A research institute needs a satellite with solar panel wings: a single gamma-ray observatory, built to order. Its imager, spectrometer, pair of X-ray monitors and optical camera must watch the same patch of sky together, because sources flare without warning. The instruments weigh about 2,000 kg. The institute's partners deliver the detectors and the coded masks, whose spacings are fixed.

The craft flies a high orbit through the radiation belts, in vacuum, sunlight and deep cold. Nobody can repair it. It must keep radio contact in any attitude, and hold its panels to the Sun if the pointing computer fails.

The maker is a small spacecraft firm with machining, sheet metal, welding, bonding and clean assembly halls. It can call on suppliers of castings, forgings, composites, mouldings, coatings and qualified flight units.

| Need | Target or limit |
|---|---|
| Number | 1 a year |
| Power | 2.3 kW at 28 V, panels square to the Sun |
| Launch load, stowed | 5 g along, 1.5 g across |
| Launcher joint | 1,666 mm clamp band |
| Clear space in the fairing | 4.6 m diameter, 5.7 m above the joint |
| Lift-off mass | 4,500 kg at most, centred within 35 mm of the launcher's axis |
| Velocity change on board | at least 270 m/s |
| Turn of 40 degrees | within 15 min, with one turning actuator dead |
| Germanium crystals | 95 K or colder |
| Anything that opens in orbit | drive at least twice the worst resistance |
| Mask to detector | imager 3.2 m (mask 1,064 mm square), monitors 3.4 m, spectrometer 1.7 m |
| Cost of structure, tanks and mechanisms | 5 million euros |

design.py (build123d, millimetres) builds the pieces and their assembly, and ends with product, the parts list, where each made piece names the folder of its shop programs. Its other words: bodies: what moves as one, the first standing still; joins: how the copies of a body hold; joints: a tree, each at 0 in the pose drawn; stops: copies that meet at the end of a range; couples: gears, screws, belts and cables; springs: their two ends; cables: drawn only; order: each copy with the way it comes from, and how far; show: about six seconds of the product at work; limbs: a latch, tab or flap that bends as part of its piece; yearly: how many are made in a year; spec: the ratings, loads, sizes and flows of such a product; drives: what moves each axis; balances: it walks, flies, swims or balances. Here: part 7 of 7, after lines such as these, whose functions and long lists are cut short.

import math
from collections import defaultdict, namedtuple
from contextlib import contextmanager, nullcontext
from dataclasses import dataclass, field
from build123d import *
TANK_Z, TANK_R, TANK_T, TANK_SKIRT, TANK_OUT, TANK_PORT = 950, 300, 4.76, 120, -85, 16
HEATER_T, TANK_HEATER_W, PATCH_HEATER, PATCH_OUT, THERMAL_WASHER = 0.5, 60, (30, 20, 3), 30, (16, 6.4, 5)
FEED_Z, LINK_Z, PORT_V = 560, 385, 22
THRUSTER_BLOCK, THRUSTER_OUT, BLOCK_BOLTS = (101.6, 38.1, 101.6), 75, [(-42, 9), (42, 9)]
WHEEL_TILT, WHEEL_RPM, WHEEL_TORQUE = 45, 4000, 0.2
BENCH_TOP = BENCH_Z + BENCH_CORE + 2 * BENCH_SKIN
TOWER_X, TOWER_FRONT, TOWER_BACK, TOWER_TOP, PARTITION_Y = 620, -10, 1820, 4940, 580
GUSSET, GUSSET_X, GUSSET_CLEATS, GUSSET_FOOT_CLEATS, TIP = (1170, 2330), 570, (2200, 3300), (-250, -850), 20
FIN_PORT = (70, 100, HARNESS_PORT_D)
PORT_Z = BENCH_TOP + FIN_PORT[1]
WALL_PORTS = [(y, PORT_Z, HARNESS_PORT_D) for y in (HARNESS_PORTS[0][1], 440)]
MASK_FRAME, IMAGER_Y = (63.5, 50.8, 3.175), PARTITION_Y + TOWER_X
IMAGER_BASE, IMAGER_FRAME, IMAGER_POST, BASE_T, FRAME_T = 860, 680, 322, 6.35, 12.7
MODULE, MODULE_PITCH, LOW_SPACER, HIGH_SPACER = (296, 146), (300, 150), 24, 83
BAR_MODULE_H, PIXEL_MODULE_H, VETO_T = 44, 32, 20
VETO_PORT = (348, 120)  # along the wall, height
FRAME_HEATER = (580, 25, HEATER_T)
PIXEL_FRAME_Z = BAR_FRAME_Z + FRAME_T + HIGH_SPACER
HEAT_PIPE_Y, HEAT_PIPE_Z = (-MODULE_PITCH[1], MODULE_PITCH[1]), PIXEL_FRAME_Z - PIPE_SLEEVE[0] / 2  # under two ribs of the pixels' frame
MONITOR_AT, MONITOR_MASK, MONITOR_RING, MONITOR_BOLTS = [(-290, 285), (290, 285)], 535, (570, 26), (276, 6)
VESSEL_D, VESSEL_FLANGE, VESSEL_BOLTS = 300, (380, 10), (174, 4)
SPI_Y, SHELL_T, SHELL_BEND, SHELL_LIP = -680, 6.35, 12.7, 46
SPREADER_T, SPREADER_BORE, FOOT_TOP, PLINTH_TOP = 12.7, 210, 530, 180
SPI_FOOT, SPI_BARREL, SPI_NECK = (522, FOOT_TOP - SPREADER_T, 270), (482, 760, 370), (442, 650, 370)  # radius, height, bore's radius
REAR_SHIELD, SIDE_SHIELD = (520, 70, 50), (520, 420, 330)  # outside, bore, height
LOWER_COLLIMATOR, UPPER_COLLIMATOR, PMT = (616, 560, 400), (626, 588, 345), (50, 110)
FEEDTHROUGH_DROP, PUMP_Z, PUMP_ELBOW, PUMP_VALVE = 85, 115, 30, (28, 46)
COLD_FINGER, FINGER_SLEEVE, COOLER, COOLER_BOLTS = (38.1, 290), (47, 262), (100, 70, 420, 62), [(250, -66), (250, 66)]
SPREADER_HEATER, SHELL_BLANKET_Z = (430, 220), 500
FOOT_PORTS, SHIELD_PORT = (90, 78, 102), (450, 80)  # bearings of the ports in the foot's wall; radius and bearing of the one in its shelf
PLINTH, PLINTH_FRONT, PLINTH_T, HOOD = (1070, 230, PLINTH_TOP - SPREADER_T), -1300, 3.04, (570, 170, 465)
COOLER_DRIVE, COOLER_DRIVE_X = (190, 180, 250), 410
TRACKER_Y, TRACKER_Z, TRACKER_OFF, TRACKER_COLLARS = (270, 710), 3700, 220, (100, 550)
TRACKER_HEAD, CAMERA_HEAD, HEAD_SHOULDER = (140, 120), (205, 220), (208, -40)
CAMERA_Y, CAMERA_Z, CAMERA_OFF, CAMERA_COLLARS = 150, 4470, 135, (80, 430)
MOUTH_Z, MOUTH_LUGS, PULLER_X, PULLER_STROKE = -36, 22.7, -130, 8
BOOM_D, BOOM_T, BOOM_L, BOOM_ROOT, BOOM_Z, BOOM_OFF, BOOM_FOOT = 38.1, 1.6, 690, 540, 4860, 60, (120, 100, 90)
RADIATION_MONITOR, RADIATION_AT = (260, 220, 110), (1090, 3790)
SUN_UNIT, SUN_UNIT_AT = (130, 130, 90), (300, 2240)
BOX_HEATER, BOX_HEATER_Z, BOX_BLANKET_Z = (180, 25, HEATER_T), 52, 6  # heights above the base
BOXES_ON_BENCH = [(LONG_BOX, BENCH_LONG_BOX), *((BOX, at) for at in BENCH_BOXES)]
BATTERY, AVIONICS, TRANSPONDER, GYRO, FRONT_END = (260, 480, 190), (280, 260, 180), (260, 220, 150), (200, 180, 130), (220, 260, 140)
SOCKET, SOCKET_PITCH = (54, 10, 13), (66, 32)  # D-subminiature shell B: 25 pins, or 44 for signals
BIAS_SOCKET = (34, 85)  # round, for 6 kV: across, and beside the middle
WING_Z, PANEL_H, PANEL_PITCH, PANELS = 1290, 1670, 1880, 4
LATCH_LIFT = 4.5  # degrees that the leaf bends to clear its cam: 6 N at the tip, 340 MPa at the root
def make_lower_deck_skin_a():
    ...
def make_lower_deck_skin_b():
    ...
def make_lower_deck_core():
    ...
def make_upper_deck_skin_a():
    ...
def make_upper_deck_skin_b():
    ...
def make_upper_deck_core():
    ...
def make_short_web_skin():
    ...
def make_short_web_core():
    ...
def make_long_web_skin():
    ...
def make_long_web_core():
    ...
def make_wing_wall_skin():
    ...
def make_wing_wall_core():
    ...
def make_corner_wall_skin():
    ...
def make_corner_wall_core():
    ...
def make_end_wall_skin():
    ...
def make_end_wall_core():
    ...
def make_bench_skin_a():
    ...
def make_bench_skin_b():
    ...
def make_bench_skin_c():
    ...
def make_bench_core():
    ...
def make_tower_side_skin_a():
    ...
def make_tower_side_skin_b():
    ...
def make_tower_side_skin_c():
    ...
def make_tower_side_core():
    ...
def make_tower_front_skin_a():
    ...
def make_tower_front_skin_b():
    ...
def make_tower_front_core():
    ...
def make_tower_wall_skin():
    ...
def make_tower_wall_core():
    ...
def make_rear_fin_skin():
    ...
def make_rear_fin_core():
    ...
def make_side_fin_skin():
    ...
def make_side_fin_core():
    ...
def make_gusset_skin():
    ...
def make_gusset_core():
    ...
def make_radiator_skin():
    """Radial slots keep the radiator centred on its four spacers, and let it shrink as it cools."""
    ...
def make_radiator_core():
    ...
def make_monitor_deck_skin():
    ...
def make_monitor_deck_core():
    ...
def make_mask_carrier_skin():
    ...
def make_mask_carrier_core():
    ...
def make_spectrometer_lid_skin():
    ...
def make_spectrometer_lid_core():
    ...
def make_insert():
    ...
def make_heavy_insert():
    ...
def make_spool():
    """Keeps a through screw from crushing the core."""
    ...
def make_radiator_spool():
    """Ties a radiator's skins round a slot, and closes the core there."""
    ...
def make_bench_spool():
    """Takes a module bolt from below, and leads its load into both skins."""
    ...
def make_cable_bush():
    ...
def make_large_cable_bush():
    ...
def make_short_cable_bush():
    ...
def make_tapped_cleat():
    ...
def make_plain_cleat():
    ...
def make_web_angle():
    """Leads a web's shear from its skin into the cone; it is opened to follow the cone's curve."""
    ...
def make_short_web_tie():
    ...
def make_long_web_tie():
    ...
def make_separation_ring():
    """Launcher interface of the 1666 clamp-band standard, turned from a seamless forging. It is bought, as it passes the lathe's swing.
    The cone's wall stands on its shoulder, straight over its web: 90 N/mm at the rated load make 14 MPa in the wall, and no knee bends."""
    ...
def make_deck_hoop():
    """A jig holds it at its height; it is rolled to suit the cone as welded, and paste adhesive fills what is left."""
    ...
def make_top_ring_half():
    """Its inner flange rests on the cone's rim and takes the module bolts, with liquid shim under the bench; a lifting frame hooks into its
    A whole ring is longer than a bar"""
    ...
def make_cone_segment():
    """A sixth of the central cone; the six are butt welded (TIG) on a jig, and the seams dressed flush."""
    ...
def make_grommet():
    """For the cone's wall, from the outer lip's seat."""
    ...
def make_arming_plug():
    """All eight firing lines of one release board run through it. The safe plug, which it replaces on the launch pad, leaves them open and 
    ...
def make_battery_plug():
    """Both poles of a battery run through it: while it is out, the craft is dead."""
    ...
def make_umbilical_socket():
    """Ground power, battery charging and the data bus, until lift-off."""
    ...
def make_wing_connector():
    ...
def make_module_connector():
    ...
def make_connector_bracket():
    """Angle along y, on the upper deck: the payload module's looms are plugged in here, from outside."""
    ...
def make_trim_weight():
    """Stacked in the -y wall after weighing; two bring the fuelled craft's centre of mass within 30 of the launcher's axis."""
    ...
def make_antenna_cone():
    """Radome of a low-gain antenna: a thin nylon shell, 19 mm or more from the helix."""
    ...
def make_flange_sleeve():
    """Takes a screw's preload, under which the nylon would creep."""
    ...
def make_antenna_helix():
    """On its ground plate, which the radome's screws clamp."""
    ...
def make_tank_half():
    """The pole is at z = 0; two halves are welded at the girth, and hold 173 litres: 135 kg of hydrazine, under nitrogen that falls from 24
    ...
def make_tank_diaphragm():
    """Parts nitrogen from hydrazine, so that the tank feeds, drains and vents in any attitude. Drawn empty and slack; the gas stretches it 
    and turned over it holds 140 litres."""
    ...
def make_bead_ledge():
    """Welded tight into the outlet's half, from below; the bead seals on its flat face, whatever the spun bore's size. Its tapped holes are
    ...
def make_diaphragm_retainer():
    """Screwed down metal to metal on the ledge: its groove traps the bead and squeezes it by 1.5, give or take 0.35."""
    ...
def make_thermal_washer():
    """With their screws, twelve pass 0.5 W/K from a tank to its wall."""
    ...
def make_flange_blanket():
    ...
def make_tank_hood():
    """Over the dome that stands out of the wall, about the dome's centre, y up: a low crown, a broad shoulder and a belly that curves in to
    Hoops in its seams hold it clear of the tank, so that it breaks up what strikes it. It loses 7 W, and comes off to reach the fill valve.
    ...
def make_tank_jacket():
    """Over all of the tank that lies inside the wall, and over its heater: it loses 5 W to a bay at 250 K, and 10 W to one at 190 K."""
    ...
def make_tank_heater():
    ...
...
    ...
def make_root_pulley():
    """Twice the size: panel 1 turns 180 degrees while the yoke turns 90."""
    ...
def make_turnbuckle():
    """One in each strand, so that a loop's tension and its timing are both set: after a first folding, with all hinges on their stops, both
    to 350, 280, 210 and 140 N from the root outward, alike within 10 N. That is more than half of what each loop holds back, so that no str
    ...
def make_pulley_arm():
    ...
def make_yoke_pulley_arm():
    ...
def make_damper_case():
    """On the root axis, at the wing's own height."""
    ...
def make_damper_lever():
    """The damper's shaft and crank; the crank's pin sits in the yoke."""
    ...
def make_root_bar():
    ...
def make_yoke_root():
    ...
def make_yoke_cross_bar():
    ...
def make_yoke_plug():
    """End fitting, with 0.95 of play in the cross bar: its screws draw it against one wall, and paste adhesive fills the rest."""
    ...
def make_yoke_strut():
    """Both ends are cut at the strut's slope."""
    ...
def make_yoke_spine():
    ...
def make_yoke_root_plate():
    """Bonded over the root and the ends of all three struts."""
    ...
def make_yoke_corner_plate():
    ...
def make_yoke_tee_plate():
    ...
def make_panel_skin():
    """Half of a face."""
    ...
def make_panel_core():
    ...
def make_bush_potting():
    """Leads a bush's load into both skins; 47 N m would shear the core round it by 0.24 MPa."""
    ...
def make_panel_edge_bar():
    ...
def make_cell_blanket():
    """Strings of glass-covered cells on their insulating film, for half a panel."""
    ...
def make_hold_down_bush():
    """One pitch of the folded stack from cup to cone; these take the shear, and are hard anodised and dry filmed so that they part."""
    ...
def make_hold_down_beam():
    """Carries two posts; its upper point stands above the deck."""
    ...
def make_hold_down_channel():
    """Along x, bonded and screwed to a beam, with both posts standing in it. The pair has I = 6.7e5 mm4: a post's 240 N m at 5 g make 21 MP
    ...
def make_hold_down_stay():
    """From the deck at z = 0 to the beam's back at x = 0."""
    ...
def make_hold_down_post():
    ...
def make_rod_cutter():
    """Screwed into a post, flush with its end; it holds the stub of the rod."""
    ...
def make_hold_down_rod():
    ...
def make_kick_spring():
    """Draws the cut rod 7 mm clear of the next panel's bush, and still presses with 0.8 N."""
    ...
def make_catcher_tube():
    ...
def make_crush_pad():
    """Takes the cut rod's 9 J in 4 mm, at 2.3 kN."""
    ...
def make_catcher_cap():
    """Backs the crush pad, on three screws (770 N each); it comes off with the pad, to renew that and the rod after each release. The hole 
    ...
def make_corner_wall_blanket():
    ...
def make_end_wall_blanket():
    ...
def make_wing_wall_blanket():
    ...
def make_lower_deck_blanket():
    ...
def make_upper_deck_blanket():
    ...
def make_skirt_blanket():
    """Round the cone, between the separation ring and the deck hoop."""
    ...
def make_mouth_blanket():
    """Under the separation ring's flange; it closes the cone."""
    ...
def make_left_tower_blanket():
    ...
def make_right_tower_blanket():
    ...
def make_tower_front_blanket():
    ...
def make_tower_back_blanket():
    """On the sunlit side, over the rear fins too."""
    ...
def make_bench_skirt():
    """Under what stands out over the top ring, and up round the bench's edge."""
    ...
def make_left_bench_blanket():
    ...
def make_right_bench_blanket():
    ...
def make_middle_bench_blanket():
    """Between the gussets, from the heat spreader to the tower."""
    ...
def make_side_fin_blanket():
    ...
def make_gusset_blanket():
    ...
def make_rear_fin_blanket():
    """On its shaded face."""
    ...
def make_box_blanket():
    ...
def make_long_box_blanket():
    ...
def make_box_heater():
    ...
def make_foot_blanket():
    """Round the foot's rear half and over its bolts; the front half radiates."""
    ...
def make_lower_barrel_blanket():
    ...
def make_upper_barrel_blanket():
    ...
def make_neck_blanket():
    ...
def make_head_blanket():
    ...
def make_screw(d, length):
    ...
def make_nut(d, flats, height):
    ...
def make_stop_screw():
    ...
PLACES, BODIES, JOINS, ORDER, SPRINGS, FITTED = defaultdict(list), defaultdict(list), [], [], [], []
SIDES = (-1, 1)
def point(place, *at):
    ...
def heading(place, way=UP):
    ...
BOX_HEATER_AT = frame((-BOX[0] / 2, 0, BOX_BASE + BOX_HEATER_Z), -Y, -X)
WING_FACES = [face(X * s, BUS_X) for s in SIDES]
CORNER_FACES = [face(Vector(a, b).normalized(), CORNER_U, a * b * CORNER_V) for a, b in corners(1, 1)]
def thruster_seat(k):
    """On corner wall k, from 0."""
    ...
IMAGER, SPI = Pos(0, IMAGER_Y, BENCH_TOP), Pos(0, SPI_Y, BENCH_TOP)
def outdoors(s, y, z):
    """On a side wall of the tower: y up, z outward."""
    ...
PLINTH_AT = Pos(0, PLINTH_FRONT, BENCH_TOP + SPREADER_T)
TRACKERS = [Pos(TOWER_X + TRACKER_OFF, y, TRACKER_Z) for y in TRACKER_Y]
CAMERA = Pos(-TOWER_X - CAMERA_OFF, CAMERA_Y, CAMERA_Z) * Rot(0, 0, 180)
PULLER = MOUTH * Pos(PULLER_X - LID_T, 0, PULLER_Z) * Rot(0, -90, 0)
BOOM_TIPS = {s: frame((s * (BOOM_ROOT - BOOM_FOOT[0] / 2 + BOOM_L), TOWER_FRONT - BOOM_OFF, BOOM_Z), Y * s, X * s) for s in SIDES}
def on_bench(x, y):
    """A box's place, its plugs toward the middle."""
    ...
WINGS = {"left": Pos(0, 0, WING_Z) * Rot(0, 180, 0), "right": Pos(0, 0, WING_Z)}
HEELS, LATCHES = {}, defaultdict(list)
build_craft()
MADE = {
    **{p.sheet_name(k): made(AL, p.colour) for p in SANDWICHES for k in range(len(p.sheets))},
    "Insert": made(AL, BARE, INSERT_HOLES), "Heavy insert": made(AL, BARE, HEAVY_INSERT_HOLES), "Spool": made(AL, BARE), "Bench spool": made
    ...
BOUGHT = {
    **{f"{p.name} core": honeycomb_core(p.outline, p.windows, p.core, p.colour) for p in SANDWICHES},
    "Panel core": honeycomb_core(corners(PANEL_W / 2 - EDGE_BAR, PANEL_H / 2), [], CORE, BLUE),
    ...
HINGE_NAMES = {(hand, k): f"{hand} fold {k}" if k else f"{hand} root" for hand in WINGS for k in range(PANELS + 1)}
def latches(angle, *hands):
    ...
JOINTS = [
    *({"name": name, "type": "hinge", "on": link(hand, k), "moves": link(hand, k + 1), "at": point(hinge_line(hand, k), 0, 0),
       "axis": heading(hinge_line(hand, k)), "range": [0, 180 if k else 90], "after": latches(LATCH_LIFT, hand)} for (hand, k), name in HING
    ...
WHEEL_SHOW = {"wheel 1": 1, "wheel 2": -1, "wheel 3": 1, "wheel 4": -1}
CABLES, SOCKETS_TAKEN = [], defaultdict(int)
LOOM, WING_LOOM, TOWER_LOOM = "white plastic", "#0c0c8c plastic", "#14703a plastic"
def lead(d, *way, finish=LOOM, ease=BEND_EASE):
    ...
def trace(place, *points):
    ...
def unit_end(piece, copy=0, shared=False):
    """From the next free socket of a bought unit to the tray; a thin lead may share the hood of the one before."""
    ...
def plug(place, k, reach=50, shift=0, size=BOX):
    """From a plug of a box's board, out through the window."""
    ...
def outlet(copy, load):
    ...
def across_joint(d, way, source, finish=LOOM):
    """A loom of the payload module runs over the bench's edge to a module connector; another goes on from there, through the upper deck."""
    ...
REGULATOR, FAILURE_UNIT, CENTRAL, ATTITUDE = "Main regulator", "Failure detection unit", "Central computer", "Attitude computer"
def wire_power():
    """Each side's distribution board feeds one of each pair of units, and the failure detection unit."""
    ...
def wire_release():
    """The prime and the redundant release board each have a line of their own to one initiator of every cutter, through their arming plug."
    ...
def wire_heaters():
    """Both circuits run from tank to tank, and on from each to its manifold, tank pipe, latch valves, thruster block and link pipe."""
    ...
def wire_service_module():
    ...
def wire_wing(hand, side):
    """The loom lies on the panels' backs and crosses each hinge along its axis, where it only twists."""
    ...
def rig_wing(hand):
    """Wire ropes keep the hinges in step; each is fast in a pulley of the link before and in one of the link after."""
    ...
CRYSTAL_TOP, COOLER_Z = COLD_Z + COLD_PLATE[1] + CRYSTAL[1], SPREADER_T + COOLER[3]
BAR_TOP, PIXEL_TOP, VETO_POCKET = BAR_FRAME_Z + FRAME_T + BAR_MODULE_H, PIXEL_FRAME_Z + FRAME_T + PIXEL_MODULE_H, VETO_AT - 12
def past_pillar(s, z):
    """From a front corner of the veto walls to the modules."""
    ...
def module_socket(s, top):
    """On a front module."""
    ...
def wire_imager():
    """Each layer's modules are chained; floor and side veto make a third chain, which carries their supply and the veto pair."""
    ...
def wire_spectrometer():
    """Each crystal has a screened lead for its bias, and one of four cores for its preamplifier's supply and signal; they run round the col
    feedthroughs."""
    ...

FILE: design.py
def wire_payload_module():
    z, lane = PORT_Z, TOWER_X + 28
    rear, *boxes = [on_bench(*at) for _, at in BOXES_ON_BENCH]
    imager_port, monitor_port = (port[0] for port in WALL_PORTS)

    def rise(box, k, shift=0, up=0):
        first, second = plug(box, k, 45, shift)
        return [first, second, (*second[:2], z + up)]

    def fin_port(s, dx=0):
        return [(s * (TOWER_X + FIN_PORT[0] + dx), y, z) for y in (160, -130)]

    def gusset_port(s, up=0):
        return [(s * x, TOWER_FRONT - FIN_PORT[0], z + up) for x in (TOWER_X + 15, GUSSET_X - 25)]

    # power and data come over the bench's edge at +x, cross the imager's bay, and run from box to box
    def forward(box, dx):
        return rise(box, 0) + [(-lane - 8 + dx / 2, -250, z)] + fin_port(-1, -dx)[::-1] + [(-lane, 260, z + dx)]

    for d, (shift, up), end, source in ((8, (-10, 0), rise(rear, 0), outlet(1, "payload")), (8, (0, 0), forward(boxes[3], 0), unit_end(REGULATOR)),
                                        (8, (0, -10), forward(boxes[4], 10), unit_end(REGULATOR)), (5, (9, 0), rise(rear, 0, 8), unit_end(CENTRAL))):
        way = ((-lane, imager_port + shift), (-510, imager_port + shift), (-510, 700), (510, 700), (510, imager_port + shift), (lane + 60, imager_port + shift))
        across_joint(d, end + [(x, y, z + up) for x, y in way], source)
    for d, shift, source in ((8, 0, outlet(0, "payload")), (5, 8, unit_end(CENTRAL))):
        across_joint(d, rise(boxes[5], 0, shift) + [(lane, -270, z)] + fin_port(1, shift)[::-1], source)
    for first, second in ((rear, boxes[0]), (boxes[0], boxes[1]), (boxes[1], boxes[2])):
        lead(6, *plug(first, 3, 45), *plug(second, 0, 45)[::-1])
    lead(4, *plug(boxes[3], 3, 45), *plug(boxes[4], 0, 45, -8)[::-1])  # data only
    lead(6, *rise(boxes[5], 3), *rise(boxes[6], 0)[::-1])
    lead(4, *rise(boxes[2], 3), *fin_port(-1, 8), *rise(boxes[3], 0, 8)[::-1])  # data only

    # imager and X-ray monitors
    for box, shift, top in ((boxes[0], -3, PIXEL_TOP), (boxes[1], 3, BAR_TOP)):
        hole = (0.8 * shift - VETO_PORT[0], BASE_T + VETO_PORT[1])
        way = [(-510, imager_port - IMAGER_Y + 4 * shift, PORT_Z - BENCH_TOP - 12), (-510, *hole), (-VETO_POCKET, *hole), *past_pillar(-1, top + 22)]
        lead(4, *rise(box, 1, 0, -12), (-lane, imager_port + 4 * shift, z - 12), *trace(IMAGER, *way, *module_socket(-1, top)[::-1]))
    low, port, floor_veto = z - BENCH_TOP - 12, BASE_T + VETO_PORT[1], (MODULES[0][1], BASE_T + VETO_T / 2)
    way = [(-530, imager_port - IMAGER_Y, low + 26), (-530, -100, low), (-530, -480, low), (VETO_PORT[0], -480, port), (VETO_PORT[0], -VETO_POCKET, port), *past_pillar(1, floor_veto[1] + 5)]
    way += [(x, *floor_veto) for x in (325, MODULE_PITCH[0] / 2 + MODULE[0] / 2)]
    lead(3, *rise(rear, 1, 0, 14), (-lane, imager_port, z + 14), *trace(IMAGER, *way))
    under, x = HEAT_PIPE_Z - 15, FRAME_HEATER[0] / 2 - 10
    way = [(x, 0, PIXEL_FRAME_Z - HEATER_T), (x, 0, under), (x, 40, under), *((x, -y, h) for x, y, h in past_pillar(1, under)[::-1]), (VETO_POCKET, VETO_PORT[0], port),
           (510, VETO_PORT[0], port), (510, 200, low), (510, imager_port - IMAGER_Y + 10, low)]
    across_joint(3, trace(IMAGER, *way) + [(lane + 60, imager_port + 10, z - 12)], unit_end(REGULATOR))
    for s, k in zip(SIDES, (1, 2)):
        x, y = s * MONITOR_AT[1][0], MONITOR_AT[1][1] + VESSEL_D / 2
        lead(5, *rise(boxes[2], k, 0, 8 * s), (-lane, monitor_port, z + 8 * s), (-520, monitor_port, z + 8 * s), (-450, y + 70, z - 30), (x, y + 70, z - 30), (x, y, z - 30))

    # coolers and shields, through the spectrometer's foot
    door = SPI_Y + SPI_FOOT[0]
    for s, front, back in ((-1, boxes[4], boxes[3]), (1, boxes[6], boxes[5])):
        socket = PLINTH_AT * Pos(0, 0, PLINTH[2]) * COOLER_DRIVE_AT[s > 0] * Pos(*case_sockets(COOLER_DRIVE)[0])
        ends = [trace(socket, (s * dx, 0, 0), (s * dx, 50, 0), (s * (GUSSET_X - 25 - COOLER_DRIVE_X), 90, -dx)) for dx in (20, 0, -20)]
        lead(6, *rise(front, 1, 0, 10), *gusset_port(s, 10), (s * (GUSSET_X - 25), -300, z + 150), *ends[0][::-1])
        for end, up, turns in ((ends[1], 5, (60, 30, 0) if s > 0 else (120, 150, 180)), (ends[2], -5, (60, 20, -20, -60, -90) if s > 0 else ())):
            inside = [point(SPI * Rot(0, 0, turn), 475, 0, COOLER_Z + 20 * (turn != turns[-1])) for turn in turns]
            tail = point(SPI * Rot(0, 0, turns[-1] if turns else 90), COOLER[2], 0, COOLER_Z)
            lead(4, *end, (s * (GUSSET_X - 25), door + 60, z + 60), (s * 5, door + 60, z + up), (s * 5, door - 45, z + up), *inside, tail)
        tubes = point(SPI * Rot(0, 0, 90 - 10 * s), REAR_SHIELD[0] / 2 + PMT[1], 0, SHIELD_Z + REAR_SHIELD[2] / 2 + 80 * (s > 0))
        lead(4, *rise(back, 1, 0, -10), *gusset_port(s, -10), (s * 2, TOWER_FRONT - FIN_PORT[0], z), (s * 2, door - 60, z), (tubes[0], door - 90, tubes[2]), tubes)

    # the front end: its supply and data, the shields' veto pulses and the crystals' looms pass the tower's front wall
    def front_end(x, up, shared=False, first=None):
        first = first or unit_end("Germanium front end", shared=shared)[0]
        return [first, (*first[:2], z + up + 45), (x, first[1], z + up), (x, TOWER_FRONT - 45, z + up)]

    def foot_port(along, up):
        return trace(SPI * Rot(0, 0, FOOT_PORTS[1]), *((SPI_FOOT[0] + out, along, FIN_PORT[1] + up) for out in (45, -55)))

    lead(5, *front_end(-13, -6), (-100, TOWER_FRONT - FIN_PORT[0], z), *gusset_port(-1)[::-1], *rise(boxes[3], 2)[::-1])
    for s, height in zip(SIDES, (SHIELD_Z + REAR_SHIELD[2] / 2, CRYOSTAT_Z + SIDE_SHIELD[2] / 6)):
        tube = trace(SPI * Rot(0, 0, 60), *((REAR_SHIELD[0] / 2 + PMT[1] + out, 0, height) for out in (40, 0)))
        lead(3, *front_end(2 * s, 4, s > 0), *foot_port(2 * s, 8), *tube)
    low, end = SPREADER_T + 30, CRYOSTAT_Z - FEEDTHROUGH_DROP
    bias = point(PLACES["Germanium front end"][0], BIAS_SOCKET[1], FRONT_END[1] / 2 + SOCKET[1], FRONT_END[2] / 2)
    lead(8, *front_end(0, -13, first=bias), *foot_port(0, -6.5), *trace(SPI, (95, 200, low + 15), (*BIAS_AT, low + 15), (*BIAS_AT, end)))
    for s in SIDES:
        x, y = SIGNAL_AT[0], SIGNAL_AT[1] + 5 * s
        lead(6, *front_end(5 * s, -4), *foot_port(6.5 * s, 1), *trace(SPI, (75 - 5 * s, 200, low), (60, y, low), (x, y, low), (x, y, end)))
    for turn in QUARTERS:
        lead(12, *trace(SPI * turn, (COOLER[1], 0, COOLER_Z), (COLD_FINGER[0] / 2, 0, COOLER_Z)), finish="copper")

    # heaters: one loom to the spreader's, where a lead to each side of the bench is spliced on; these run from box to box
    def spreader_end(along, up):
        way = [(SPREADER_HEATER[0] / 2 - 20, 45, SPREADER_T + HEATER_T), (SPREADER_HEATER[0] / 2 - 20, 45, FIN_PORT[1] + up), (400, 30, FIN_PORT[1] + up),
               *((SPI_FOOT[0] + out, 0, FIN_PORT[1] + up) for out in (-55, 70))]
        return trace(SPI * Rot(0, 0, FOOT_PORTS[2]) * Pos(0, along), *way)

    def box_heater(box, end):
        """From the terminal at the end toward +y (1) or -y (-1)."""
        x = end * heading(box * BOX_HEATER_AT, (1, 0, 0))[1] * (BOX_HEATER[0] / 2 - 5)
        return trace(box * BOX_HEATER_AT, *((x, -BOX_HEATER[1] / 4, out) for out in (HEATER_T, 20)))

    def past_gusset(s, dy):
        return [(x, y + dy, height) for x, y, height in gusset_port(s)[::-1]]

    across_joint(6, spreader_end(0, 4) + past_gusset(1, 10) + [(TOWER_X + FIN_PORT[0] - 10, TOWER_FRONT - FIN_PORT[0] + 10, z), fin_port(1, -10)[0]], unit_end(REGULATOR))
    for s, box in zip(SIDES, (boxes[3], boxes[5])):
        lead(2.5, *spreader_end(-4 * s, -5), *past_gusset(s, -10), (s * (lane + 20), -200, z - 40), *box_heater(box, 1)[::-1])
    lead(2.5, *box_heater(boxes[3], 1), *((x, y, z - 12) for x, y, _ in fin_port(-1)[::-1]), *box_heater(boxes[2], -1)[::-1])
    for near, far in ((boxes[6], boxes[5]), (boxes[4], boxes[3]), (boxes[2], boxes[1]), (boxes[1], boxes[0]), (boxes[0], rear)):
        lead(2.5, *box_heater(near, 1), *box_heater(far, -1)[::-1])

    # sensors on the tower
    wall = TOWER_X + 6
    for k, at in enumerate(TRACKERS):
        y, foot = TRACKER_Y[k], TRACKER_Z - TRACKER_HEAD[1]
        way = [point(at, 0, 0, -TRACKER_HEAD[1]), (TOWER_X + TRACKER_OFF, y, foot - 60), (wall, y + 40, foot - 100), (wall, y + 40, z + 60 + 20 * k)]
        across_joint(5, way, unit_end(ATTITUDE), TOWER_LOOM)
    foot = CAMERA_Z - CAMERA_HEAD[1]
    lead(5, point(CAMERA, 0, 0, -CAMERA_HEAD[1]), (-TOWER_X - CAMERA_OFF, CAMERA_Y, foot - 60), (-wall, CAMERA_Y, foot - 60), (-wall, CAMERA_Y, z + 60), *rise(boxes[1], 2, 0, 60)[::-1], finish=TOWER_LOOM)
    tail = trace(PULLER, (0, 0, 40), (0, 0, 70))
    lead(4, *tail, (*tail[1][:2], TOWER_TOP + 50), (-wall, 10, TOWER_TOP), (-wall, 10, foot - 100), (-wall, CAMERA_Y + 20, foot - 200), (-wall, CAMERA_Y + 20, z + 80),
         *rise(rear, 2, 0, 80)[::-1], finish=TOWER_LOOM)
    socket = outdoors(-1, *RADIATION_AT) * Rot(0, 0, 180) * Pos(*case_sockets(RADIATION_MONITOR)[0])
    lead(4, *trace(socket, (0, 0, 0), (0, 60, 0)), (-wall, RADIATION_AT[0], RADIATION_AT[1] - 240), (-wall, RADIATION_AT[0], z + 60), *rise(boxes[0], 2)[::-1], finish=TOWER_LOOM)
    socket = outdoors(-1, *SUN_UNIT_AT) * Rot(0, 0, 180) * Pos(*case_sockets(SUN_UNIT)[0])
    for pin, unit in ((12, FAILURE_UNIT), (20, ATTITUDE)):
        y, low = monitor_port + pin - 16, z - 14
        crossing = [(s * x, y + back, low) for s in SIDES for x, back in ((lane + 10, 0), (540, 0), (480, 90))[::-s]]
        across_joint(4, trace(socket, (pin, 0, 0), (pin, 300, 0)) + crossing, unit_end(unit), TOWER_LOOM)
    for s in SIDES:
        x, y = s * (BOOM_ROOT - BOOM_FOOT[0] / 2 - 30), TOWER_FRONT - 5
        way = [point(BOOM_TIPS[s], 0, 0), (x, TOWER_FRONT - BOOM_OFF, BOOM_Z), (x, y, BOOM_Z - 120), (x, y, z + 60), (s * 8, y - 25, z + 12), (s * 8, monitor_port + 60, z + 12)]
        way += [(-500, monitor_port + 60, z + 12), (-540, monitor_port + 8 * s, z + 14), (-lane - 17, monitor_port + 8 * s, z + 14)]
        lead(3, *way, *trace(socket, (8 * s - 8, 200, 0), (8 * s - 8, 0, 0)), finish=TOWER_LOOM)


wire_power()
wire_release()
wire_heaters()
wire_service_module()
wire_payload_module()
wire_imager()
wire_spectrometer()
for wing_hand, wing_side in zip(WINGS, WING_FACES):
    wire_wing(wing_hand, wing_side)
    rig_wing(wing_hand)


def copies(name, piece):
    return [place * piece for place in PLACES[name]]


if __name__ == "__main__":
    assembly = Compound(children=[
        *copies("Cone segment", make_cone_segment()),  # Cone segment
        *copies("Top ring half", make_top_ring_half()),  # Top ring half
        *copies("Upper deck skin A", make_upper_deck_skin_a()),  # Upper deck skin A
        *copies("Upper deck skin B", make_upper_deck_skin_b()),  # Upper deck skin B
        *copies("Upper deck core", make_upper_deck_core()),  # Upper deck core
        *copies("Large cable bush", make_large_cable_bush()),  # Large cable bush
        *copies("Tapped cleat", make_tapped_cleat()),  # Tapped cleat
        *copies("Lower deck skin A", make_lower_deck_skin_a()),  # Lower deck skin A
        *copies("Lower deck skin B", make_lower_deck_skin_b()),  # Lower deck skin B
        *copies("Lower deck core", make_lower_deck_core()),  # Lower deck core
        *copies("Deck hoop", make_deck_hoop()),  # Deck hoop
        *copies("Separation ring", make_separation_ring()),  # Separation ring
        *copies("Separation switch", make_separation_switch()),  # Separation switch
        *copies("Arming plug", make_arming_plug()),  # Arming plug
        *copies("Battery plug", make_battery_plug()),  # Battery plug
        *copies("Umbilical socket", make_umbilical_socket()),  # Umbilical socket
        *copies("Lower deck blanket", make_lower_deck_blanket()),  # Lower deck blanket
        *copies("Skirt blanket", make_skirt_blanket()),  # Skirt blanket
        *copies("Grommet", make_grommet()),  # Grommet
        *copies("Corner wall skin", make_corner_wall_skin()),  # Corner wall skin
        *copies("Corner wall core", make_corner_wall_core()),  # Corner wall core
        *copies("Corner wall blanket", make_corner_wall_blanket()),  # Corner wall blanket
        *copies("Thermal washer", make_thermal_washer()),  # Thermal washer
        *copies("Tank half", make_tank_half()),  # Tank half
        *copies("Tank boss", make_tank_boss()),  # Tank boss
        *copies("Bead ledge", make_bead_ledge()),  # Bead ledge
        *copies("Tank diaphragm", make_tank_diaphragm()),  # Tank diaphragm
        *copies("Diaphragm retainer", make_diaphragm_retainer()),  # Diaphragm retainer
        *copies("Fill valve", make_fill_valve()),  # Fill valve
        *copies("Tank flange", make_tank_flange()),  # Tank flange
        *copies("Tank heater", make_tank_heater()),  # Tank heater
        *copies("Tank jacket", make_tank_jacket()),  # Tank jacket
        *copies("Short web tie", make_short_web_tie()),  # Short web tie
        *copies("Long web tie", make_long_web_tie()),  # Long web tie
        *copies("Patch heater", make_patch_heater()),  # Patch heater
        *copies("Block heater", make_block_heater()),  # Block heater
        *copies("Pipe heater", make_pipe_heater()),  # Pipe heater
        *copies("Cable bush", make_cable_bush()),  # Cable bush
        *copies("Thruster block", make_thruster_block()),  # Thruster block
        *copies("Latch valve", make_latch_valve()),  # Latch valve

        *copies("Valve seal", make_valve_seal()),  # Valve seal
        *copies("Manifold", make_manifold()),  # Manifold
        *copies("Tank pipe", make_tank_pipe()),  # Tank pipe
        *copies("Port seal", make_port_seal()),  # Port seal
        *copies("Pressure sensor", make_pressure_sensor()),  # Pressure sensor
        *copies("Drain valve", make_drain_valve()),  # Drain valve
        *copies("Thruster seal", make_thruster_seal()),  # Thruster seal
        *copies("Thruster", make_thruster()),  # Thruster
        *copies("Pipe saddle", make_pipe_saddle()),  # Pipe saddle
        *copies("Short link pipe", make_short_link_pipe()),  # Short link pipe
        *copies("Long link pipe", make_long_link_pipe()),  # Long link pipe
        *copies("Short line heater", make_short_line_heater()),  # Short line heater
        *copies("Long line heater", make_long_line_heater()),  # Long line heater
        *copies("Web angle", make_web_angle()),  # Web angle
        *copies("Short web skin", make_short_web_skin()),  # Short web skin
        *copies("Short web core", make_short_web_core()),  # Short web core
        *copies("Plain cleat", make_plain_cleat()),  # Plain cleat
        *copies("Long web skin", make_long_web_skin()),  # Long web skin
        *copies("Long web core", make_long_web_core()),  # Long web core
        *copies("Wheel stand", make_wheel_stand()),  # Wheel stand
        *copies("Wheel base", make_wheel_base()),  # Wheel base
        *copies("Wheel socket", make_wheel_socket()),  # Wheel socket
        *copies("Wheel shaft", make_wheel_shaft()),  # Wheel shaft
        *copies("Clamp washer", make_clamp_washer()),  # Clamp washer
        *copies("Wheel stator", make_wheel_stator()),  # Wheel stator
        *copies("Board spacer", make_board_spacer()),  # Board spacer
        *copies("Wheel driver board", make_wheel_driver_board()),  # Wheel driver board
        *copies("Wheel hub", make_wheel_hub()),  # Wheel hub
        *copies("Wheel rotor", make_wheel_rotor()),  # Wheel rotor
        *copies("Bearing outer ring", make_bearing_outer_ring()),  # Bearing outer ring
        *copies("Bearing inner ring", make_bearing_inner_ring()),  # Bearing inner ring
        *copies("Outer spacer", make_outer_spacer()),  # Outer spacer
        *copies("Inner spacer", make_inner_spacer()),  # Inner spacer
        *copies("Flywheel", make_flywheel()),  # Flywheel
        *copies("Wheel seal", make_wheel_seal()),  # Wheel seal
        *copies("Wheel cover", make_wheel_cover()),  # Wheel cover
        *copies("End wall skin", make_end_wall_skin()),  # End wall skin
        *copies("End wall core", make_end_wall_core()),  # End wall core
        *copies("End wall blanket", make_end_wall_blanket()),  # End wall blanket
        *copies("Central computer", make_central_computer()),  # Central computer
        *copies("Transponder", make_transponder()),  # Transponder
        *copies("Trim weight", make_trim_weight()),  # Trim weight
        *copies("Gyro package", make_gyro_package()),  # Gyro package
        *copies("Antenna cone", make_antenna_cone()),  # Antenna cone
        *copies("Flange sleeve", make_flange_sleeve()),  # Flange sleeve
        *copies("Antenna helix", make_antenna_helix()),  # Antenna helix
        *copies("Attitude computer", make_attitude_computer()),  # Attitude computer
        *copies("Wing wall skin", make_wing_wall_skin()),  # Wing wall skin
        *copies("Wing wall core", make_wing_wall_core()),  # Wing wall core
        *copies("Wing wall blanket", make_wing_wall_blanket()),  # Wing wall blanket
        *copies("Wing connector", make_wing_connector()),  # Wing connector
        *copies("Battery", make_battery()),  # Battery
        *copies("Failure detection unit", make_failure_detection_unit()),  # Failure detection unit
        *copies("Long box base", make_long_box_base()),  # Long box base
        *copies("Distribution board", make_distribution_board()),  # Distribution board
        *copies("Release board", make_release_board()),  # Release board
        *copies("Power box base", make_power_box_base()),  # Power box base
        *copies("Power box cover", make_power_box_cover()),  # Power box cover
        *copies("Long box cover", make_long_box_cover()),  # Long box cover
        *copies("Hold-down beam", make_hold_down_beam()),  # Hold-down beam
        *copies("Hold-down channel", make_hold_down_channel()),  # Hold-down channel
        *copies("Hold-down post", make_hold_down_post()),  # Hold-down post
        *copies("Rod cutter", make_rod_cutter()),  # Rod cutter
        *copies("Hold-down stay", make_hold_down_stay()),  # Hold-down stay
        *copies("Main regulator", make_main_regulator()),  # Main regulator
        *copies("Upper deck blanket", make_upper_deck_blanket()),  # Upper deck blanket
        *copies("Connector bracket", make_connector_bracket()),  # Connector bracket
        *copies("Module connector", make_module_connector()),  # Module connector
        *copies("Bench skin A", make_bench_skin_a()),  # Bench skin A
        *copies("Bench skin B", make_bench_skin_b()),  # Bench skin B
        *copies("Bench skin C", make_bench_skin_c()),  # Bench skin C
        *copies("Bench core", make_bench_core()),  # Bench core
        *copies("Imager base", make_imager_base()),  # Imager base
        *copies("Floor veto", make_floor_veto()),  # Floor veto
        *copies("Low pillar", make_low_pillar()),  # Low pillar
        *copies("Detector frame", make_detector_frame()),  # Detector frame
        *copies("Bar module", make_bar_module()),  # Bar module
        *copies("High pillar", make_high_pillar()),  # High pillar
        *copies("Pixel module", make_pixel_module()),  # Pixel module
        *copies("Pipe sleeve", make_pipe_sleeve()),  # Pipe sleeve
        *copies("Frame heater", make_frame_heater()),  # Frame heater
        *copies("Heat pipe", make_heat_pipe()),  # Heat pipe
        *copies("Veto wall", make_veto_wall()),  # Veto wall
        *copies("Short cable bush", make_short_cable_bush()),  # Short cable bush
        *copies("Side veto", make_side_veto()),  # Side veto
        *copies("Hopper", make_hopper()),  # Hopper
        *copies("Monitor detector", make_monitor_detector()),  # Monitor detector
        *copies("Tower wall skin", make_tower_wall_skin()),  # Tower wall skin
        *copies("Tower wall core", make_tower_wall_core()),  # Tower wall core
        *copies("Lead lining", make_lead_lining()),  # Lead lining
        *copies("Tower front skin A", make_tower_front_skin_a()),  # Tower front skin A
        *copies("Tower front skin B", make_tower_front_skin_b()),  # Tower front skin B
        *copies("Tower front core", make_tower_front_core()),  # Tower front core
        *copies("Germanium front end", make_germanium_front_end()),  # Germanium front end
        *copies("Tower side skin A", make_tower_side_skin_a()),  # Tower side skin A
        *copies("Tower side skin B", make_tower_side_skin_b()),  # Tower side skin B
        *copies("Tower side skin C", make_tower_side_skin_c()),  # Tower side skin C
        *copies("Tower side core", make_tower_side_core()),  # Tower side core
        *copies("Left tower blanket", make_left_tower_blanket()),  # Left tower blanket
        *copies("Right tower blanket", make_right_tower_blanket()),  # Right tower blanket
        *copies("Tower front blanket", make_tower_front_blanket()),  # Tower front blanket
        *copies("Tower back blanket", make_tower_back_blanket()),  # Tower back blanket
        *copies("Mask carrier skin", make_mask_carrier_skin()),  # Mask carrier skin
        *copies("Mask carrier core", make_mask_carrier_core()),  # Mask carrier core
        *copies("Mask frame bar", make_mask_frame_bar()),  # Mask frame bar
        *copies("Imager mask", make_imager_mask()),  # Imager mask
        *copies("Mask cover", make_mask_cover()),  # Mask cover
        *copies("Monitor deck skin", make_monitor_deck_skin()),  # Monitor deck skin
        *copies("Monitor deck core", make_monitor_deck_core()),  # Monitor deck core
        *copies("Monitor ring", make_monitor_ring()),  # Monitor ring
        *copies("Monitor mask", make_monitor_mask()),  # Monitor mask
        *copies("Monitor spider", make_monitor_spider()),  # Monitor spider
        *copies("Instrument board", make_instrument_board()),  # Instrument board
        *copies("Box base", make_box_base()),  # Box base
        *copies("Box cover", make_box_cover()),  # Box cover
        *copies("Board shield", make_board_shield()),  # Board shield
        *copies("Box heater", make_box_heater()),  # Box heater
        *copies("Rear fin skin", make_rear_fin_skin()),  # Rear fin skin
        *copies("Rear fin core", make_rear_fin_core()),  # Rear fin core
        *copies("Side fin skin", make_side_fin_skin()),  # Side fin skin
        *copies("Side fin core", make_side_fin_core()),  # Side fin core
        *copies("Gusset skin", make_gusset_skin()),  # Gusset skin
        *copies("Gusset core", make_gusset_core()),  # Gusset core
        *copies("Radiator spacer", make_radiator_spacer()),  # Radiator spacer
        *copies("Radiator skin", make_radiator_skin()),  # Radiator skin
        *copies("Radiator core", make_radiator_core()),  # Radiator core
        *copies("Heat spreader", make_heat_spreader()),  # Heat spreader
        *copies("Spreader heater", make_spreader_heater()),  # Spreader heater
        *copies("Stirling cooler", make_stirling_cooler()),  # Stirling cooler
        *copies("Shelf pillar", make_shelf_pillar()),  # Shelf pillar
        *copies("Shield shelf", make_shield_shelf()),  # Shield shelf
        *copies("Rear shield", make_rear_shield()),  # Rear shield
        *copies("Cryostat floor", make_cryostat_floor()),  # Cryostat floor
        *copies("Cold tube", make_cold_tube()),  # Cold tube
        *copies("Cold plate", make_cold_plate()),  # Cold plate
        *copies("Cold finger", make_cold_finger()),  # Cold finger
        *copies("Finger sleeve", make_finger_sleeve()),  # Finger sleeve
        *copies("Cryostat feedthrough", make_cryostat_feedthrough()),  # Cryostat feedthrough
        *copies("Signal feedthrough", make_signal_feedthrough()),  # Signal feedthrough
        *copies("Pump elbow", make_pump_elbow()),  # Pump elbow
        *copies("Pump valve", make_pump_valve()),  # Pump valve
        *copies("Indium foil", make_indium_foil()),  # Indium foil
        *copies("Plate blanket", make_plate_blanket()),  # Plate blanket
        *copies("Annealing heater", make_annealing_heater()),  # Annealing heater
        *copies("Crystal blanket", make_crystal_blanket()),  # Crystal blanket
        *copies("Germanium crystal", make_germanium_crystal()),  # Germanium crystal
        *copies("Cryostat seal", make_cryostat_seal()),  # Cryostat seal
        *copies("Cryostat cap", make_cryostat_cap()),  # Cryostat cap
        *copies("Side shield", make_side_shield()),  # Side shield
        *copies("Collimator post", make_collimator_post()),  # Collimator post
        *copies("Spectrometer foot", make_spectrometer_foot()),  # Spectrometer foot
        *copies("Lower collimator", make_lower_collimator()),  # Lower collimator
        *copies("Upper collimator", make_upper_collimator()),  # Upper collimator
        *copies("Spectrometer barrel", make_spectrometer_barrel()),  # Spectrometer barrel
        *copies("Spectrometer band", make_spectrometer_band()),  # Spectrometer band
        *copies("Spectrometer neck", make_spectrometer_neck()),  # Spectrometer neck
        *copies("Spectrometer head", make_spectrometer_head()),  # Spectrometer head
        *copies("Plastic scintillator", make_plastic_scintillator()),  # Plastic scintillator
        *copies("Veto photomultiplier", make_veto_photomultiplier()),  # Veto photomultiplier
        *copies("Mask pillar", make_mask_pillar()),  # Mask pillar
        *copies("Spectrometer lid skin", make_spectrometer_lid_skin()),  # Spectrometer lid skin
        *copies("Spectrometer lid core", make_spectrometer_lid_core()),  # Spectrometer lid core
        *copies("Mask block", make_mask_block()),  # Mask block
        *copies("Spectrometer cover", make_spectrometer_cover()),  # Spectrometer cover
        *copies("Radiator plinth", make_radiator_plinth()),  # Radiator plinth
        *copies("Radiator hood", make_radiator_hood()),  # Radiator hood
        *copies("Hood cheek", make_hood_cheek()),  # Hood cheek
        *copies("Cooler drive", make_cooler_drive()),  # Cooler drive
        *copies("Tracker collar", make_tracker_collar()),  # Tracker collar
        *copies("Baffle tube", make_baffle_tube()),  # Baffle tube
        *copies("Star tracker", make_star_tracker()),  # Star tracker
        *copies("Baffle vane", make_baffle_vane()),  # Baffle vane
        *copies("Tracker shade", make_tracker_shade()),  # Tracker shade
        *copies("Camera collar", make_camera_collar()),  # Camera collar
        *copies("Tracker bracket", make_tracker_bracket()),  # Tracker bracket
        *copies("Camera bracket", make_camera_bracket()),  # Camera bracket
        *copies("Head shim", make_head_shim()),  # Head shim
        *copies("Optical camera", make_optical_camera()),  # Optical camera
        *copies("Camera mouth", make_camera_mouth()),  # Camera mouth
        *copies("Cover spring", make_cover_spring()),  # Cover spring
        *copies("Spring arbor", make_spring_arbor()),  # Spring arbor
        *copies("Camera cover", make_camera_cover()),  # Camera cover
        *copies("Cover damper case", make_cover_damper_case()),  # Cover damper case
        *copies("Cover damper shaft", make_cover_damper_shaft()),  # Cover damper shaft
        *copies("Puller case", make_puller_case()),  # Puller case
        *copies("Puller pin", make_puller_pin()),  # Puller pin
        *copies("Boom foot", make_boom_foot()),  # Boom foot
        *copies("Boom", make_boom()),  # Boom
        *copies("Fine sun sensor", make_fine_sun_sensor()),  # Fine sun sensor
        *copies("Coarse sun sensor", make_coarse_sun_sensor()),  # Coarse sun sensor
        *copies("Radiation monitor", make_radiation_monitor()),  # Radiation monitor
        *copies("Sun sensor unit", make_sun_sensor_unit()),  # Sun sensor unit
        *copies("Mouth blanket", make_mouth_blanket()),  # Mouth blanket
        *copies("Root bar", make_root_bar()),  # Root bar
        *copies("Pulley arm", make_pulley_arm()),  # Pulley arm
        *copies("Damper case", make_damper_case()),  # Damper case
        *copies("Damper lever", make_damper_lever()),  # Damper lever
        *copies("Root pulley", make_root_pulley()),  # Root pulley
        *copies("Hinge fork", make_hinge_fork()),  # Hinge fork
        *copies("Floating fork", make_floating_fork()),  # Floating fork
        *copies("Stop screw", make_stop_screw()),  # Stop screw
        *copies("Latch switch", make_latch_switch()),  # Latch switch
        *copies("Yoke cross bar", make_yoke_cross_bar()),  # Yoke cross bar
        *copies("Yoke plug", make_yoke_plug()),  # Yoke plug
        *copies("Yoke spine", make_yoke_spine()),  # Yoke spine
        *copies("Yoke strut", make_yoke_strut()),  # Yoke strut
        *copies("Yoke root", make_yoke_root()),  # Yoke root
        *copies("Yoke root plate", make_yoke_root_plate()),  # Yoke root plate
        *copies("Yoke tee plate", make_yoke_tee_plate()),  # Yoke tee plate
        *copies("Yoke corner plate", make_yoke_corner_plate()),  # Yoke corner plate
        *copies("Hinge tongue", make_hinge_tongue()),  # Hinge tongue
        *copies("Hinge bush", make_hinge_bush()),  # Hinge bush
        *copies("Hinge spring", make_hinge_spring()),  # Hinge spring
        *copies("Yoke pulley arm", make_yoke_pulley_arm()),  # Yoke pulley arm
        *copies("Pulley", make_pulley()),  # Pulley
        *copies("Hinge pin", make_hinge_pin()),  # Hinge pin
        *copies("Pin clip", make_pin_clip()),  # Pin clip
        *copies("Latch leaf", make_latch_leaf()),  # Latch leaf
        *copies("Panel skin", make_panel_skin()),  # Panel skin
        *copies("Panel core", make_panel_core()),  # Panel core
        *copies("Bush potting", make_bush_potting()),  # Bush potting
        *copies("Panel edge bar", make_panel_edge_bar()),  # Panel edge bar
        *copies("Cell blanket", make_cell_blanket()),  # Cell blanket
        *copies("Hold-down bush", make_hold_down_bush()),  # Hold-down bush
        *copies("Catcher tube", make_catcher_tube()),  # Catcher tube
        *copies("Kick spring", make_kick_spring()),  # Kick spring
        *copies("Hold-down rod", make_hold_down_rod()),  # Hold-down rod
        *copies("Crush pad", make_crush_pad()),  # Crush pad
        *copies("Catcher cap", make_catcher_cap()),  # Catcher cap
        *copies("Spool", make_spool()),  # Spool
        *copies("Radiator spool", make_radiator_spool()),  # Radiator spool
        *copies("Large washer", make_large_washer()),  # Large washer
        *copies("Insert", make_insert()),  # Insert
        *copies("Bench spool", make_bench_spool()),  # Bench spool
        *copies("Heavy insert", make_heavy_insert()),  # Heavy insert
        *copies("Turnbuckle", make_turnbuckle()),  # Turnbuckle
        *copies("Screw M2.5x6", make_screw(2.5, 6)),  # Screw M2.5x6
        *copies("Screw M3x8", make_screw(3, 8)),  # Screw M3x8
        *copies("Screw M3x16", make_screw(3, 16)),  # Screw M3x16
        *copies("Nut M4", make_nut(4, 7, 5)),  # Nut M4
        *copies("Screw M4x10", make_screw(4, 10)),  # Screw M4x10
        *copies("Screw M4x12", make_screw(4, 12)),  # Screw M4x12
        *copies("Screw M4x16", make_screw(4, 16)),  # Screw M4x16
        *copies("Screw M4x25", make_screw(4, 25)),  # Screw M4x25
        *copies("Nut M5", make_nut(5, 8, 4.7)),  # Nut M5
        *copies("Nut M6", make_nut(6, 10, 7)),  # Nut M6
        *copies("Screw M6x12", make_screw(6, 12)),  # Screw M6x12
        *copies("Screw M6x14", make_screw(6, 14)),  # Screw M6x14
        *copies("Screw M6x16", make_screw(6, 16)),  # Screw M6x16
        *copies("Screw M6x20", make_screw(6, 20)),  # Screw M6x20
        *copies("Screw M6x25", make_screw(6, 25)),  # Screw M6x25
        *copies("Screw M6x30", make_screw(6, 30)),  # Screw M6x30
        *copies("Screw M6x40", make_screw(6, 40)),  # Screw M6x40
        *copies("Screw M6x45", make_screw(6, 45)),  # Screw M6x45
        *copies("Screw M6x50", make_screw(6, 50)),  # Screw M6x50
        *copies("Screw M6x100", make_screw(6, 100)),  # Screw M6x100
        *copies("Screw M8x16", make_screw(8, 16)),  # Screw M8x16
        *copies("Screw M8x20", make_screw(8, 20)),  # Screw M8x20
        *copies("Screw M8x25", make_screw(8, 25)),  # Screw M8x25
        *copies("Screw M8x30", make_screw(8, 30)),  # Screw M8x30
        *copies("Screw M8x35", make_screw(8, 35)),  # Screw M8x35
        *copies("Screw M8x40", make_screw(8, 40)),  # Screw M8x40
        *copies("Screw M8x70", make_screw(8, 70)),  # Screw M8x70
        *copies("Screw M8x160", make_screw(8, 160)),  # Screw M8x160
        *copies("Nut M8", make_nut(8, 13, 9.2)),  # Nut M8
        *copies("Nut M10", make_nut(10, 16, 5)),  # Nut M10
        *copies("Bench skirt", make_bench_skirt()),  # Bench skirt
        *copies("Left bench blanket", make_left_bench_blanket()),  # Left bench blanket
        *copies("Right bench blanket", make_right_bench_blanket()),  # Right bench blanket
        *copies("Middle bench blanket", make_middle_bench_blanket()),  # Middle bench blanket
        *copies("Side fin blanket", make_side_fin_blanket()),  # Side fin blanket
        *copies("Gusset blanket", make_gusset_blanket()),  # Gusset blanket
        *copies("Rear fin blanket", make_rear_fin_blanket()),  # Rear fin blanket
        *copies("Foot blanket", make_foot_blanket()),  # Foot blanket
        *copies("Lower barrel blanket", make_lower_barrel_blanket()),  # Lower barrel blanket
        *copies("Upper barrel blanket", make_upper_barrel_blanket()),  # Upper barrel blanket
        *copies("Neck blanket", make_neck_blanket()),  # Neck blanket
        *copies("Head blanket", make_head_blanket()),  # Head blanket
        *copies("Box blanket", make_box_blanket()),  # Box blanket
        *copies("Long box blanket", make_long_box_blanket()),  # Long box blanket
        *copies("Flange blanket", make_flange_blanket()),  # Flange blanket
        *copies("Tank hood", make_tank_hood()),  # Tank hood
    ])

product = {
    "name": "Gamma-ray observatory",
    "yearly": 1,
    "pieces": {**{name: {"folder": name.lower().replace(" ", "_").replace("-", "_"), **entry} for name, entry in MADE.items()}, **BOUGHT},
    "bodies": {"frame": [], **{body: names for body, names in BODIES.items() if body != "frame"}},
    "joins": JOINS,
    "joints": JOINTS,
    "stops": [*({"joint": name, "at": 0, "between": HEELS[key]} for key, name in HINGE_NAMES.items()),
              {"joint": "cover", "at": 180, "between": ["Camera cover-1", "Camera mouth-1"]}],
    "couples": [{"follows": HINGE_NAMES[hand, k + 1], "drive": HINGE_NAMES[hand, k], "cable": True, "ratio": 1 if k else 2} for hand in WINGS for k in range(PANELS)],
    # a latch's leaf props against its cam's step and locks the hinge at 0; lifted by hand, it rides on the cam until the wing is open again, and drops in
    "limbs": [latch for hand in WINGS for latch in LATCHES[hand]],
    "springs": SPRINGS,
    # the puller's pin carries nothing: it lies over the shut cover's edge, and draws 3 mm clear of it
    "drives": [*({"joint": f"wheel {k}", "by": [f"Wheel stator-{k}", f"Wheel rotor-{k}"], "rated": WHEEL_TORQUE, "peak": 0.25, "speed": 6 * WHEEL_RPM} for k in range(1, 5)),
               {"joint": "cover release", "by": ["Puller case-1", "Puller pin-1"], "rated": 45, "peak": 45, "speed": 80}],
    # Wing rail, 32 V 43 A a wing: 16 cell blankets, by their taps, the 8 mm wing looms (10 mm2 of copper a pole) and the wing connectors, to the main regulator.
    # Battery rail, 28 V 24 Ah each: two fused batteries, 9 mm cables through their battery plugs to the main regulator.
    # Ground rail, 28 V 15 A each: two umbilical sockets to the main regulator (6 mm), and their data pairs to the central computer (3 mm).
    # Main bus, 28 V, up to 85 A with battery charging: main regulator, 9 mm cables to plug 1 of both distribution boards (40 A each at most, on 18 contacts a pole).
    # Plug 2 takes the central computer's commands (3 mm). Every other plug has a fuse of its own and one load:
    #   plugs 3 and 4, switched: a wheel driver board each (5 mm, 4.5 A). It drives its motor, reads its Hall sensors (4 mm) and holds each phase to 4.5 A, braking too;
    #   plug 5, switched: at +x four instrument boards (8 mm, 9 A) for imager, monitors, camera, pin puller and radiation monitor; at -x two (8 mm, 8 A) for one cooler
    #   drive and the side shield;
    #   plug 6: one circuit of the heaters on tanks, pipes, manifolds, latch valves and thruster blocks (4 mm, then 2.5 mm; 214 W, 7.6 A), switched by their thermostats;
    #   plugs 7 to 10, never switched off: a gyro, a computer (6.8 A with both trackers, four thrusters and four latch valves), a transponder, and one inlet of the
    #   failure detection unit (5.6 A with its four thrusters and latch valves); 4 mm.
    # Limiters of the regulator, each of which passes 40 A for 20 ms, so that a fuse behind it clears: the other cooler drive's instrument board (8 mm, 7.3 A of 12);
    # the board for the rear shield and the germanium front end (8 mm, 2.8 A of 5); the attitude computer's second inlet (4 mm, 10 A); the imager's frame heater (3 mm, 2.9 A of 5);
    # each of the two circuits of the heaters on the heat spreader and the bench's eight boxes (6 mm, then 2.5 mm; 214 W, 7.6 A of 10), switched by their thermostats.
    # Every loom between the modules passes a module connector.
    # Release rail, 28 V 5 A: main regulator, 5 mm cables to the prime and the redundant release board. Its separation switch and the central computer's arming contact
    # (3 mm) each close a switch of their own, in series. It then fires one initiator of all eight rod cutters, one after the other, by a fuse, a third switch and a 3 mm line
    # of its own, which runs through the arming plug.
    # Logic rail, 5 V 0.1 A: a regulator on each board.
    # Attitude computer: star trackers (5 mm), gyros and Sun sensor unit (4 mm), torque command and speed of each wheel (3 mm), and the four latch valves (0.5 A)
    # and four thrusters (0.8 A) of branch A (3 mm).
    # Central computer: transponders (4 mm; 5 mm coaxial on to the antennas), pressure sensors and the four boards' commands (3 mm), the payload's data bus (5 mm),
    # and the regulator (4 mm), which passes on the latch switches of the wing looms.
    # Read-out: each detector sends pixel, energy and time of an event by RS-422 to an instrument board, which puts it on the data bus. Jumpers chain the imager's 16 detector
    # modules in two layers, and its 16 veto modules in a third chain (3 mm). Any of these pulls the veto pair, which runs through the boards to the gate of every detector
    # module, and blanks it for 2 microseconds. Each germanium crystal has two 1.5 mm leads; the bias goes on as an 8 mm loom to the front end's round socket, and the
    # preamplifiers' supply and signals as two 6 mm looms to two of its other sockets. The plastic scintillator's four photomultipliers are chained on from the
    # upper collimator's (3 mm, 0.15 A).
    # Sun sensors: 3 mm through the booms to their unit, which the failure detection unit feeds and reads (4 mm). Coolers: 4 mm from their drives, 3.2 A; copper braids to the cold finger.
    # Stop: the failure detection unit opens both boards' enable lines (plug 10), which cuts the wheels and both switched payload feeds, and flies on its Sun sensors
    # and the latch valves and thrusters of branch B (3 mm). Either branch can be shut while the other fires.
    # Each cable is a loom with its own return. It ends in a latched plug with a cable clamp, and is tied to bonded bases; these are left out
    "cables": CABLES,
    "order": ORDER,
    "show": [{"move": latches(LATCH_LIFT, *WINGS), "seconds": 0.2},
             {"move": {"left root": 90, "right root": 90}, "seconds": 1.3},
             {"move": {"left root": 0, "right root": 0}, "seconds": 2.3},
             {"move": latches(0, *WINGS), "seconds": 0.2},
             {"move": {"cover release": PULLER_STROKE, **{name: 360 * way for name, way in WHEEL_SHOW.items()}}, "seconds": 0.5},
             {"move": {"cover": 180, **{name: 1440 * way for name, way in WHEEL_SHOW.items()}}, "seconds": 1.5, "steady": True}],
    "balances": True,
    "spec": {"grams": 3_400_000, "size": [19710, None, 5000], "volts": 28, "watts": 2300,  # dry: 540 kg of hydrazine is loaded at the launch site
             "loads": [{"in": "Tank half-1", "bar": 24}],
             "hot": {f"{name}-{k + 1}": {"Frame heater": 5, "Box heater": 15, "Spreader heater": 5, "Annealing heater": 105}.get(name, 25)  # a little over their thermostats
                     for name in PLACES if name.endswith(" heater") for k in range(len(PLACES[name]))},
             "flows": [{"of": "hydrazine", "bar": 24, "in": point(CORNER_FACES[0], 0, TANK_Z, POLE_OUT - 5), "bore": 4,
                        "out": point(thruster_seat(0), PORT_V, -THRUSTER_BLOCK[1] / 2 - 40, THRUSTER_OUT)}]},
}
